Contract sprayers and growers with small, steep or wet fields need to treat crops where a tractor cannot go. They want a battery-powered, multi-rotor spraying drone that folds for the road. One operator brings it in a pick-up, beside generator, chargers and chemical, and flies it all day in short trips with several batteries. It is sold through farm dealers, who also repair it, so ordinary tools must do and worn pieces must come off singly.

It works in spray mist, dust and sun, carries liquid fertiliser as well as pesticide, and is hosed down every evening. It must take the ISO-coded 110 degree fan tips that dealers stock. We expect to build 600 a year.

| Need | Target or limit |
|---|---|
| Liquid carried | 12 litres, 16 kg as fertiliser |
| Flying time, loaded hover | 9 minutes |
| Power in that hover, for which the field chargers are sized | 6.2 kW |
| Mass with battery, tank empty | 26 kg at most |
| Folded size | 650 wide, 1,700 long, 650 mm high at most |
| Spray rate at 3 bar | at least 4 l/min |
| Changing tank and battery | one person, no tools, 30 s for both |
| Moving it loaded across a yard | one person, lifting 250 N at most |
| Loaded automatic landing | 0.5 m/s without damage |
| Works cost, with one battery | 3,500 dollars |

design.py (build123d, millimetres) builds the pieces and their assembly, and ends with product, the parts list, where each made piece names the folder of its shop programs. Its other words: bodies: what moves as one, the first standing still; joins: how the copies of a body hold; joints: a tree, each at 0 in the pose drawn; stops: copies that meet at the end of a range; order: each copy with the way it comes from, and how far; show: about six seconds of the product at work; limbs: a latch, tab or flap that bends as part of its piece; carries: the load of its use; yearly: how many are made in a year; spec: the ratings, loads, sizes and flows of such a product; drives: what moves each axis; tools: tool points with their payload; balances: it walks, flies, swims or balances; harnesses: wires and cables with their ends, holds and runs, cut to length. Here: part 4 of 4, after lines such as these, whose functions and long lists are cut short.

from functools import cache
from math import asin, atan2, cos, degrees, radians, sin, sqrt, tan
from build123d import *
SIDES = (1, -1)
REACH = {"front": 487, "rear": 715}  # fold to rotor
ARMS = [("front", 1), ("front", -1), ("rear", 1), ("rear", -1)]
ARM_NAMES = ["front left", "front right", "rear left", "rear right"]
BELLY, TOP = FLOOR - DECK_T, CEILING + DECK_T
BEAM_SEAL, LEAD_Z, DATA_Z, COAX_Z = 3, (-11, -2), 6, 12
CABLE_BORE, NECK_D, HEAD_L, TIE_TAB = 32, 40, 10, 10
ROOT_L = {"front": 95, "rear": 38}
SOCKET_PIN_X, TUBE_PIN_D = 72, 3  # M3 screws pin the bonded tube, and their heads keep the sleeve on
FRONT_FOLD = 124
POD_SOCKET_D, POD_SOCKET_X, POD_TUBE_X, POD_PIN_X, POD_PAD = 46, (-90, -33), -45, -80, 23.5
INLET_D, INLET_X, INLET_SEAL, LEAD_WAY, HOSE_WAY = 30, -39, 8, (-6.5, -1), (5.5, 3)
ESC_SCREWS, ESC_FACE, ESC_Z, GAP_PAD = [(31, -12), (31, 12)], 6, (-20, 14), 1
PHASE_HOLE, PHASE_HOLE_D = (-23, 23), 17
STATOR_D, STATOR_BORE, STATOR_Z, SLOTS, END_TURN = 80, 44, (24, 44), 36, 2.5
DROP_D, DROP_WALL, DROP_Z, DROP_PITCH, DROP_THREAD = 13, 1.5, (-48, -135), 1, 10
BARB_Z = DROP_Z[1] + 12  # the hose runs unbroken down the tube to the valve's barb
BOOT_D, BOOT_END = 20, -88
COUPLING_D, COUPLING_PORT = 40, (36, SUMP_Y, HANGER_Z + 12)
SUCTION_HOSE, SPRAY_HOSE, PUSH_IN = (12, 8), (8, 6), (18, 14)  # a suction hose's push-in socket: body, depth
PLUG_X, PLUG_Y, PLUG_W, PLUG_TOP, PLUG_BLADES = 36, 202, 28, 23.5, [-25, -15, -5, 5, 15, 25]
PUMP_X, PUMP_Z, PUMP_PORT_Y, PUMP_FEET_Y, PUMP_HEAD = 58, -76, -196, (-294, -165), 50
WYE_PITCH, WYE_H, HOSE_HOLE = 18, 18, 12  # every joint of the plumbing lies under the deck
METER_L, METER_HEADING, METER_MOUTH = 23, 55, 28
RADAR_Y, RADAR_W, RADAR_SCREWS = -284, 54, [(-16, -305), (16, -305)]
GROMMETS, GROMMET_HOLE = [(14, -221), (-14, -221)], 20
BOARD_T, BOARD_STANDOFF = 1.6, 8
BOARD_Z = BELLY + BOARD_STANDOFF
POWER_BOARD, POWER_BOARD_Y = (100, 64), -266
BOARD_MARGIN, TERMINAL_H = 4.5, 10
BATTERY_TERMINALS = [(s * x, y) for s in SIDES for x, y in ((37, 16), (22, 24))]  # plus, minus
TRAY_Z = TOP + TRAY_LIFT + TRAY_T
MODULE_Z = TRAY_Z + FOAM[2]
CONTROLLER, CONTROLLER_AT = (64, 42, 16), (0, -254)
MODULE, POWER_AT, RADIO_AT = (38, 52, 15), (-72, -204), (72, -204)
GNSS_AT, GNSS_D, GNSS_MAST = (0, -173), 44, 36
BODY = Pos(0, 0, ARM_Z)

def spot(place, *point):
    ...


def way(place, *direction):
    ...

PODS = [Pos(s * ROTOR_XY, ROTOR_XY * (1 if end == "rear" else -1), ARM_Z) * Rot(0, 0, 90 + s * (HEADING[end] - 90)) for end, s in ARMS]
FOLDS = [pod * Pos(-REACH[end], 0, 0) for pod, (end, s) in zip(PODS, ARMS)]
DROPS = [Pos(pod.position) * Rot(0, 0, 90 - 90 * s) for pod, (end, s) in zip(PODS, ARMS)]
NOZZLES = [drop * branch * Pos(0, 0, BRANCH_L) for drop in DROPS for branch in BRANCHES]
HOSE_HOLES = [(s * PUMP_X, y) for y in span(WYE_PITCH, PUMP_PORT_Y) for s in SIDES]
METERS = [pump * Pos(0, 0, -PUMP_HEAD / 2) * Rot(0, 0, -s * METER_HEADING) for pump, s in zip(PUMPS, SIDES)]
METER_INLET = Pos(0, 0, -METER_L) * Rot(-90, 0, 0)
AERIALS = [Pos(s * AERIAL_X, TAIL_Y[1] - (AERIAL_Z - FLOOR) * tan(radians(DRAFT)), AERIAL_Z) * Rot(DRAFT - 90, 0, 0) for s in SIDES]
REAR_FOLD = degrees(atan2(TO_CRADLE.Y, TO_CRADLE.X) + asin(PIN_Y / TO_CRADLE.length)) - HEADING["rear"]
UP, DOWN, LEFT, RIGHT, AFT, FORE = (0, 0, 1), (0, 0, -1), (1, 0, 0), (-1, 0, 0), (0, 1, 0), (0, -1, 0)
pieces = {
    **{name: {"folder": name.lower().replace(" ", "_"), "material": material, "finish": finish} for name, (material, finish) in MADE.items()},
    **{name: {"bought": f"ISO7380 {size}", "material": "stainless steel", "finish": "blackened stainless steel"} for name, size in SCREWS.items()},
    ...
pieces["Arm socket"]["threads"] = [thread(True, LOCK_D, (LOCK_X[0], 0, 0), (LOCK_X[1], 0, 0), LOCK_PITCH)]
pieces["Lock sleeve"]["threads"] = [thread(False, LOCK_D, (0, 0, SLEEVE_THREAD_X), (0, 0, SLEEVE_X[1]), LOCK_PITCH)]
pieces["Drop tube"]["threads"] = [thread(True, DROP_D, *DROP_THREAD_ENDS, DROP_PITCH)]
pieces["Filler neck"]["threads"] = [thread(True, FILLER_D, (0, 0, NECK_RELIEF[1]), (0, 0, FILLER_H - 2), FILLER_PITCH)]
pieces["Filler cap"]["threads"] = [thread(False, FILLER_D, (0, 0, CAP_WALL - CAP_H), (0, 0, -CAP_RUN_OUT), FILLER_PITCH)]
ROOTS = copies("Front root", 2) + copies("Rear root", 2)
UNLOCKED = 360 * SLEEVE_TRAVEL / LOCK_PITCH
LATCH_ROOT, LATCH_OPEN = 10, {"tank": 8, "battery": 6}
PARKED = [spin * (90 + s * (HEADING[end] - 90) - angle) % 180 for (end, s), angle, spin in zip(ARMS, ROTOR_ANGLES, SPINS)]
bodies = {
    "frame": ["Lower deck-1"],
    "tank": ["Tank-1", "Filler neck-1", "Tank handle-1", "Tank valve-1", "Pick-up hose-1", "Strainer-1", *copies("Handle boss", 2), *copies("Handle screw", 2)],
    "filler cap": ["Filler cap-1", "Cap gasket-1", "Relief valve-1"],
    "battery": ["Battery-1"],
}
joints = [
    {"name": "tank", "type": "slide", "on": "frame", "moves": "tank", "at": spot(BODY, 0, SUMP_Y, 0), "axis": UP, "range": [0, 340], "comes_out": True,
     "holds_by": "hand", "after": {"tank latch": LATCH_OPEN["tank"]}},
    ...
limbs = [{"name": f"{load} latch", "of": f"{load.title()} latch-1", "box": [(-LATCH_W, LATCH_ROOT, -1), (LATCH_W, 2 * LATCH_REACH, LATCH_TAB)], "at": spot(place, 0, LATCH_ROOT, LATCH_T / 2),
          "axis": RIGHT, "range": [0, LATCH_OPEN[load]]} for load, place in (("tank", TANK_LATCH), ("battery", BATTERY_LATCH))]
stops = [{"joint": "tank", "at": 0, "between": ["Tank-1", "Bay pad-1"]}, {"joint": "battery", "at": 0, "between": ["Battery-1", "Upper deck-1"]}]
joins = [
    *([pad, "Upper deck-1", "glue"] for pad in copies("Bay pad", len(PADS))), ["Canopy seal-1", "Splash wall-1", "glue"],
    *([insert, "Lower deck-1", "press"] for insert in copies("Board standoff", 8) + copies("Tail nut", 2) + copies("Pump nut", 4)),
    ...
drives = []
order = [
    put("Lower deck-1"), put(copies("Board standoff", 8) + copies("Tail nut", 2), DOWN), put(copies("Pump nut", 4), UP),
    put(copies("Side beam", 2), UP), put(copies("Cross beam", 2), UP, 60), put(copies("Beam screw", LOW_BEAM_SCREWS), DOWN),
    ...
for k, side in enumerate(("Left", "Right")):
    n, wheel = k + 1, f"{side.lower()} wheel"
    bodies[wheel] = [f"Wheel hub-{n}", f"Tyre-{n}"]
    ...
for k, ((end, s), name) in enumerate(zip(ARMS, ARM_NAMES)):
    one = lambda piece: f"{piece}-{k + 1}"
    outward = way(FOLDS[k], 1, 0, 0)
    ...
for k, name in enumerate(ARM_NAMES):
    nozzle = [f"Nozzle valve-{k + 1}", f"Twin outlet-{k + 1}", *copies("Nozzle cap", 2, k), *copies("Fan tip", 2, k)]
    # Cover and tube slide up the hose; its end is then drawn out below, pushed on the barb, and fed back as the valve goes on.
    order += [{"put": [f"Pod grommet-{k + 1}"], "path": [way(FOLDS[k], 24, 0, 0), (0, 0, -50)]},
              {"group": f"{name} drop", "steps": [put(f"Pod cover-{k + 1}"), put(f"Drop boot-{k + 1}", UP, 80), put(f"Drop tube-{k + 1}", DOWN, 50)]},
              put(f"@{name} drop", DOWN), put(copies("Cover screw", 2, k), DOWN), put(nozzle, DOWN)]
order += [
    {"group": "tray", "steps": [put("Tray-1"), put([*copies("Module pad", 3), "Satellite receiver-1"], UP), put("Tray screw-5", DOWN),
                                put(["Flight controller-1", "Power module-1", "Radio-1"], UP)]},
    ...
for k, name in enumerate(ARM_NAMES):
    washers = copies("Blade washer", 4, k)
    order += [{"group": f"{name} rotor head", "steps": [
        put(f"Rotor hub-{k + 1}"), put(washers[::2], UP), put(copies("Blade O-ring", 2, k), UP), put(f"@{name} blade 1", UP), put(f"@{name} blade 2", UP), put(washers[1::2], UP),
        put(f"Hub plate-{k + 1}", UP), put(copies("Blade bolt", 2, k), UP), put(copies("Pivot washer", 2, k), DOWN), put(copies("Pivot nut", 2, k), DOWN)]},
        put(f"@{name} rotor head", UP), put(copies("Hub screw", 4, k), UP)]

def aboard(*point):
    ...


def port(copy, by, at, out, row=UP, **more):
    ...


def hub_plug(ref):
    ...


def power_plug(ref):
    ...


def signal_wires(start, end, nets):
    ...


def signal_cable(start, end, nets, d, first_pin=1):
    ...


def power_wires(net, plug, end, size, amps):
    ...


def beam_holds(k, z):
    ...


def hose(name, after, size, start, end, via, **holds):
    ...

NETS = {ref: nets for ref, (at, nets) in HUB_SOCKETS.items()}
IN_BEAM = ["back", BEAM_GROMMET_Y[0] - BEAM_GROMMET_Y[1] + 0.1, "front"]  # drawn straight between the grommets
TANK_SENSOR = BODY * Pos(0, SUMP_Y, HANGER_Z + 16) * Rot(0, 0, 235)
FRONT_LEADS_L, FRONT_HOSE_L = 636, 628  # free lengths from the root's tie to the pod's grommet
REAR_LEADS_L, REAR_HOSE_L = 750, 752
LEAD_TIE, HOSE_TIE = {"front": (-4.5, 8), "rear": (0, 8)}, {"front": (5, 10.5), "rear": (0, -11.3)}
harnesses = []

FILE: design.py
for k, ((end, s), name) in enumerate(zip(ARMS, ARM_NAMES)):
    pod, front = PODS[k], end == "front"
    outward, inward = way(pod, 1, 0, 0), way(pod, -1, 0, 0)
    esc, mouth = f"Speed controller-{k + 1}", -ROOT_L[end]
    tied = lambda y, z: {"tie": ROOTS[k], "at": spot(FOLDS[k], mouth - TIE_TAB / 2, s * y, z), "along": outward}
    in_arm = lambda y: [spot(FOLDS[k], x, y, 0) for x in (0, SOCKET_PIN_X, REACH[end] + POD_PIN_X)]
    channel = [] if front else [aboard(s * 100, -190, 12), aboard(s * 126, -160, 10), aboard(s * 124, -90, 10)]
    in_grommet = lambda at: {"by": f"Pod grommet-{k + 1}", "at": spot(pod, INLET_X, *at), "along": outward, "after": f"Pod grommet-{k + 1}"}
    phases = [spot(pod * Pos(*PHASE_HOLE) * p, 0, 0, STATOR_Z[0] - END_TURN) for p in PolarLocations(3.8, 3).locations]
    harnesses += [
        {"name": f"{name} arm", "after": f"Hinge nut-{k + 1}",
         "ends": {"power": power_plug(f"J{k + 5}"), "hub": hub_plug(f"J{k + 1}"),
                  "esc": port(esc, "lead", spot(pod, ESC_FACE, -14, -1), inward, pitch=5.5)},
         "holds": {"split": {"at": aboard(s * 50, -222, 22) if front else aboard(s * 68, -198, 22), "along": (-s, -0.3, 0.5)},
                   "root": tied(*LEAD_TIE[end]), "pod": in_grommet(LEAD_WAY)},
         "runs": [["power", 90 if front else 112, aboard(s * 30, -255 if front else -240, 40), "split"], ["hub", 52 if front else 55, "split"],
                  ["split", 37.5 if front else 188, *channel, "root", FRONT_LEADS_L if front else REAR_LEADS_L, *in_arm(-7), "pod"], ["pod", 47, "esc"]],
         "wires": power_wires("VBAT", "power", "esc", "AWG10", 43), "cables": [signal_cable("hub", "esc", NETS[f"J{k + 1}"], 2.8, 3)]},
        {"name": f"{name} motor phases", "after": f"Motor screw-{4 * k + 1}",
         "ends": {"esc": port(esc, "solder", spot(pod, ESC_FACE, 14, -7), inward, pitch=6.4),
                  "stator": port(f"Stator-{k + 1}", "lead", spot(pod, *PHASE_HOLE, STATOR_Z[0] - END_TURN), DOWN, outward, pins=dict(zip("123", phases)))},
         "runs": [["esc", 48, "stator"]],
         "wires": [[net, f"esc.{n + 1}", f"stator.{n + 1}", "AWG8 silicone black", 55] for n, net in enumerate("UVW")]},
        hose(f"{name} spray hose", f"Hinge nut-{k + 1}", SPRAY_HOSE,
             port(f"Y fitting-{k % 2 + 1}", "fitting", aboard(*HOSE_HOLES[k], PUMP_Z + PUMP_HEAD / 2 + WYE_H), UP, LEFT),
             port(f"Nozzle valve-{k + 1}", "fitting", spot(pod, 0, 0, BARB_Z), UP, LEFT, after=f"Nozzle valve-{k + 1}"),
             [*([66, "root", FRONT_HOSE_L] if front
                else [225, aboard(s * 104, -186, 6), aboard(s * 124, -155, -6), aboard(s * 122, -85, -11), "root", REAR_HOSE_L]),
              *in_arm(7), "pod", 152, spot(pod, 0, 0, DROP_Z[0]), spot(pod, 0, 0, BOOT_END)],
             pod=in_grommet(HOSE_WAY), root=tied(*HOSE_TIE[end])),
    ]

for k, (s, side) in enumerate(zip(SIDES, ("left", "right"))):
    n, (gx, gy) = k + 1, GROMMETS[k]
    third = "J9" if s > 0 else "J10"  # the radar's lead comes up on the left, the tank sensor's on the right
    flank = [aboard(s * 100, -48, -168), aboard(s * 103, -112, -132)]  # the suction hose passes beside the tank, and on the right carries the sensor's lead
    under_tank = [["sump", 282, *flank, "inlet"], {"via": ["below", 41, "sensor"], "cover": "sleeve"}] if s > 0 else [
        ["sump", 116, aboard(-62, 2, -197), "aft"], {"via": ["aft", 75, "fore"], "cover": "ties"}, ["fore", 90, "inlet"],
        {"via": ["below", 190, aboard(-22, -175, -100), aboard(-75, -152, -112), "fore"], "cover": "sleeve"}, {"via": ["aft", 116, "sensor"], "cover": "sleeve"}]
    harnesses += [
        *({"name": f"{side} {colour} battery lead", "after": "Socket screw-1",
           "ends": {"socket": port("Battery socket-1", "lead", aboard(s * PLUG_X, PLUG_Y, z), (s, 0, 0)),
                    "lug": {"board": "Power board-1", "ref": f"J{terminal}", "by": "ring M5", "out": (s, 0.15 if net == "VBAT" else 0.6, 0), "row": UP,
                            "pins": {"1": spot(BODY * Pos(0, POWER_BOARD_Y), *BATTERY_TERMINALS[terminal - 1], BOARD_Z + BOARD_T + TERMINAL_H)}}},
           "holds": beam_holds(k, z),
           "runs": [["socket", 88, aboard(s * 85, PLUG_Y + 1, z), *IN_BEAM, length, aboard(s * 92, -188, z + 10), aboard(s * 70, -220, -8), "lug"]],
           "wires": [[net, "socket.1", "lug.1", f"AWG8 silicone {colour}", 67]]}
          for net, colour, terminal, z, length in (("VBAT", "red", 2 * n - 1, LEAD_Z[0], 125), ("GND", "black", 2 * n, LEAD_Z[1], 130))),
        {"name": f"{side} pump, suction hose and sensors", "after": "Coupling screw-1",
         "ends": {"power": power_plug(f"J{8 + n}"), "speed": hub_plug(f"J{4 + n}"), "flow": hub_plug(f"J{6 + n}"), "hub": hub_plug(third),
                  "pump": port(f"Pump-{n}", "lead", aboard(s * (PUMP_X - 26), gy + 3, PUMP_Z), (-s, 0, 0)),
                  "driver": port(f"Pump-{n}", "lead", aboard(s * (PUMP_X - 26), gy + 10, PUMP_Z), (-s, 0, 0)),
                  "meter": port(f"Flow meter-{n}", "lead", spot(METERS[k], 0, -14, -17), way(METERS[k], *FORE)),
                  "sensor": port("Height radar-1", "lead", aboard(10, RADAR_Y + RADAR_W / 2 + 4, BELLY - 34), AFT, LEFT) if s > 0
                  else port("Tank coupling-1", "lead", spot(TANK_SENSOR, COUPLING_D / 2, 0, 0), way(TANK_SENSOR, *LEFT)),
                  "sump": port("Tank coupling-1", "fitting", aboard(s * (COUPLING_PORT[0] - PUSH_IN[1]), *COUPLING_PORT[1:]), (s, 0, 0)),
                  "inlet": port(f"Flow meter-{n}", "fitting", spot(METERS[k] * METER_INLET, 0, 0, METER_MOUTH - PUSH_IN[1]), way(METERS[k], *AFT))},
         "holds": {"below": {"at": aboard(gx, gy, BELLY - 14), "along": UP}, "above": {"at": aboard(gx, gy, 4), "along": UP},
                   "grommet": {"by": "glue", "on": f"Grommet-{n}", "at": aboard(gx, gy + 3, BELLY + 1), "along": UP},  # potted with silicone
                   **({} if s > 0 else {"fore": {"at": flank[1], "along": (0, 1, -0.35)}, "aft": {"at": flank[0], "along": (0.1, 1, -0.55)}})},
         "runs": [["power", 42, aboard(s * 11, -232, 17), "above"], *([plug, 31, "above"] for plug in ("speed", "flow", "hub")), ["above", 32, "grommet", 17, "below"],
                  ["below", 45, "pump"], ["below", 46, "driver"], ["below", 98, "meter"], *under_tank],
         "wires": power_wires(f"PUMP_{side[0].upper()}", "power", "pump", "AWG20", 1.2) + signal_wires("speed", "driver", NETS[f"J{4 + n}"])
         + signal_wires("flow", "meter", NETS[f"J{6 + n}"]) + signal_wires("hub", "sensor", NETS[third]),
         "cables": [{"kind": "white PU hose 12x8", "d": 12, "from": "sump", "to": "inlet"}]},
        {"name": f"{side} aerial", "after": "Socket screw-1",
         "ends": {"aerial": port(f"Aerial-{n}", "SMA", spot(BODY * AERIALS[k], 0, 0, -8), way(AERIALS[k], *DOWN)),
                  "radio": port("Radio-1", "SMA", aboard(RADIO_AT[0] - MODULE[0] / 2, RADIO_AT[1] + s * 9, MODULE_Z + 8), RIGHT, after="Tray screw-1",
                                keyed="either aerial may take either socket")},
         "holds": beam_holds(k, COAX_Z),
         "runs": [["aerial", 85, *IN_BEAM, 160 if s > 0 else 195, aboard(s * 92, -184, 20), aboard(s * 45, -190, 38),
                   aboard(20, -195, 54) if s > 0 else aboard(-5, -212, 58), "radio"]],
         "cables": [{"kind": "coax RG178", "d": 1.8, "from": "aerial", "to": "radio"}]},
    ]

PORT_Z = MODULE_Z + 8
harnesses += [
    {"name": "battery data", "after": "Socket screw-1",
     "ends": {"socket": port("Battery socket-1", "lead", aboard(-PLUG_X, PLUG_Y, 8), RIGHT), "hub": hub_plug("J11")},
     "holds": beam_holds(1, DATA_Z),
     "runs": [["socket", 88, aboard(-85, PLUG_Y, DATA_Z), *IN_BEAM, 120, aboard(-88, -184, 14), aboard(-45, -178, 16), "hub"]],
     "cables": [signal_cable("socket", "hub", NETS["J11"], 3)]},
    {"name": "controller bus", "after": "Tray screw-1",
     "ends": {"hub": hub_plug("J12"), "fc": port("Flight controller-1", "JST GH 15", aboard(0, CONTROLLER_AT[1] + CONTROLLER[1] / 2, PORT_Z), AFT, LEFT)},
     "runs": [["hub", 105, aboard(0, -200, 52), "fc"]], "wires": signal_wires("hub", "fc", NETS["J12"])},
    {"name": "power module supply", "after": "Tray screw-1",
     "ends": {"power": power_plug("J11"), "module": port("Power module-1", "lead", aboard(POWER_AT[0] + MODULE[0] / 2, POWER_AT[1] - 10, PORT_Z), LEFT, AFT)},
     "runs": [["power", 120, aboard(-5, -240, 36), aboard(-20, -216, 56), "module"]], "wires": power_wires("AUX", "power", "module", "AWG20", 0.2)},
    {"name": "five volts", "after": "Tray screw-1",
     "ends": {"hub": hub_plug("J13"), "module": port("Power module-1", "JST GH 6", aboard(POWER_AT[0] + MODULE[0] / 2, POWER_AT[1] + 10, PORT_Z), LEFT, AFT)},
     "runs": [["hub", 110, aboard(-20, -192, 52), "module"]], "wires": signal_wires("hub", "module", NETS["J13"])},
    {"name": "second five volts", "after": "Tray screw-1",
     "ends": {"module": port("Power module-1", "JST GH 6", aboard(POWER_AT[0] + 8, POWER_AT[1] - MODULE[1] / 2, PORT_Z), FORE, LEFT, keyed="printed sleeve"),
              "fc": port("Flight controller-1", "JST GH 6", aboard(-CONTROLLER[0] / 2, CONTROLLER_AT[1] - 4, PORT_Z), RIGHT, AFT, keyed="printed sleeve")},
     "runs": [["module", 45, "fc"]], "wires": signal_wires("module", "fc", NETS["J13"])},
    {"name": "radio link", "after": "Tray screw-1",
     "ends": {"fc": port("Flight controller-1", "JST GH 4", aboard(CONTROLLER[0] / 2, CONTROLLER_AT[1] - 4, PORT_Z), LEFT, AFT, keyed="printed sleeve"),
              "radio": port("Radio-1", "JST GH 4", aboard(RADIO_AT[0] - 8, RADIO_AT[1] - MODULE[1] / 2, PORT_Z), FORE, LEFT)},
     "runs": [["fc", 45, "radio"]], "wires": signal_wires("fc", "radio", ["+5V", "TX>RX", "RX>TX", "GND"])},
    {"name": "satellite receiver", "after": "Tray screw-1",
     "ends": {"fc": port("Flight controller-1", "JST GH 4", aboard(0, CONTROLLER_AT[1] + 12, MODULE_Z + CONTROLLER[2]), UP, LEFT, keyed="printed sleeve"),
              "gnss": port("Satellite receiver-1", "lead", aboard(0, GNSS_AT[1] - GNSS_D / 2, TRAY_Z + GNSS_MAST + 4), FORE, LEFT)},
     "runs": [{"via": ["fc", 60, "gnss"], "cover": "twisted"}], "wires": signal_wires("fc", "gnss", ["+5V", "CAN_H", "CAN_L", "GND"])},
]


def each_arm(joint, values):
    return {f"{name} {joint}": value for name, value in zip(ARM_NAMES, values) if value is not None}


product = {
    "name": "Folding four-rotor crop sprayer",
    "yearly": 600,
    "pieces": pieces,
    "bodies": bodies,
    "joins": joins,
    "joints": joints,
    "limbs": limbs,
    "stops": stops,
    "drives": drives,
    "tools": [{"on": "Tank-1", "at": spot(BODY, 0, -30, 0), "payload_kg": 16}],  # 12 l of liquid fertiliser
    "balances": True,
    "harnesses": harnesses,
    "order": order,
    "carries": [{"on": ["Tank-1"], "newtons": 160}],
    "show": [
        {"move": {**each_arm("rotor", [1800 + turn for turn in PARKED]), "battery latch": LATCH_OPEN["battery"]}, "seconds": 2.6},
        {"move": {"battery": 150, **each_arm("lock", 4 * [UNLOCKED])}, "seconds": 0.7},
        {"move": {"battery": 0, **each_arm("fold", [None, None, REAR_FOLD, REAR_FOLD])}, "seconds": 0.7},
        {"move": {"battery latch": 0, "tank latch": LATCH_OPEN["tank"]}, "seconds": 0.2},
        {"move": {"tank": 220, **each_arm("fold", [FRONT_FOLD, FRONT_FOLD])}, "seconds": 1.2},
        {"move": {"tank": 0}, "seconds": 0.6},
    ],
    # The mass is with battery and an empty tank; power and time are those of a loaded hover
    "spec": {"grams": 23300, "volts": 51.8, "watts": 6200, "run_hours": 0.15,
             "loads": [{"in": "Tank-1", "bar": 0.18}],  # its head at 3 g, and what the relief valve keeps
             "flows": [{"of": "water", "bar": 3, "in": spot(DROPS[0], 0, 0, BARB_Z - 2), "out": spot(NOZZLES[0], 0, 0, 6), "bore": 3.5}]},
}
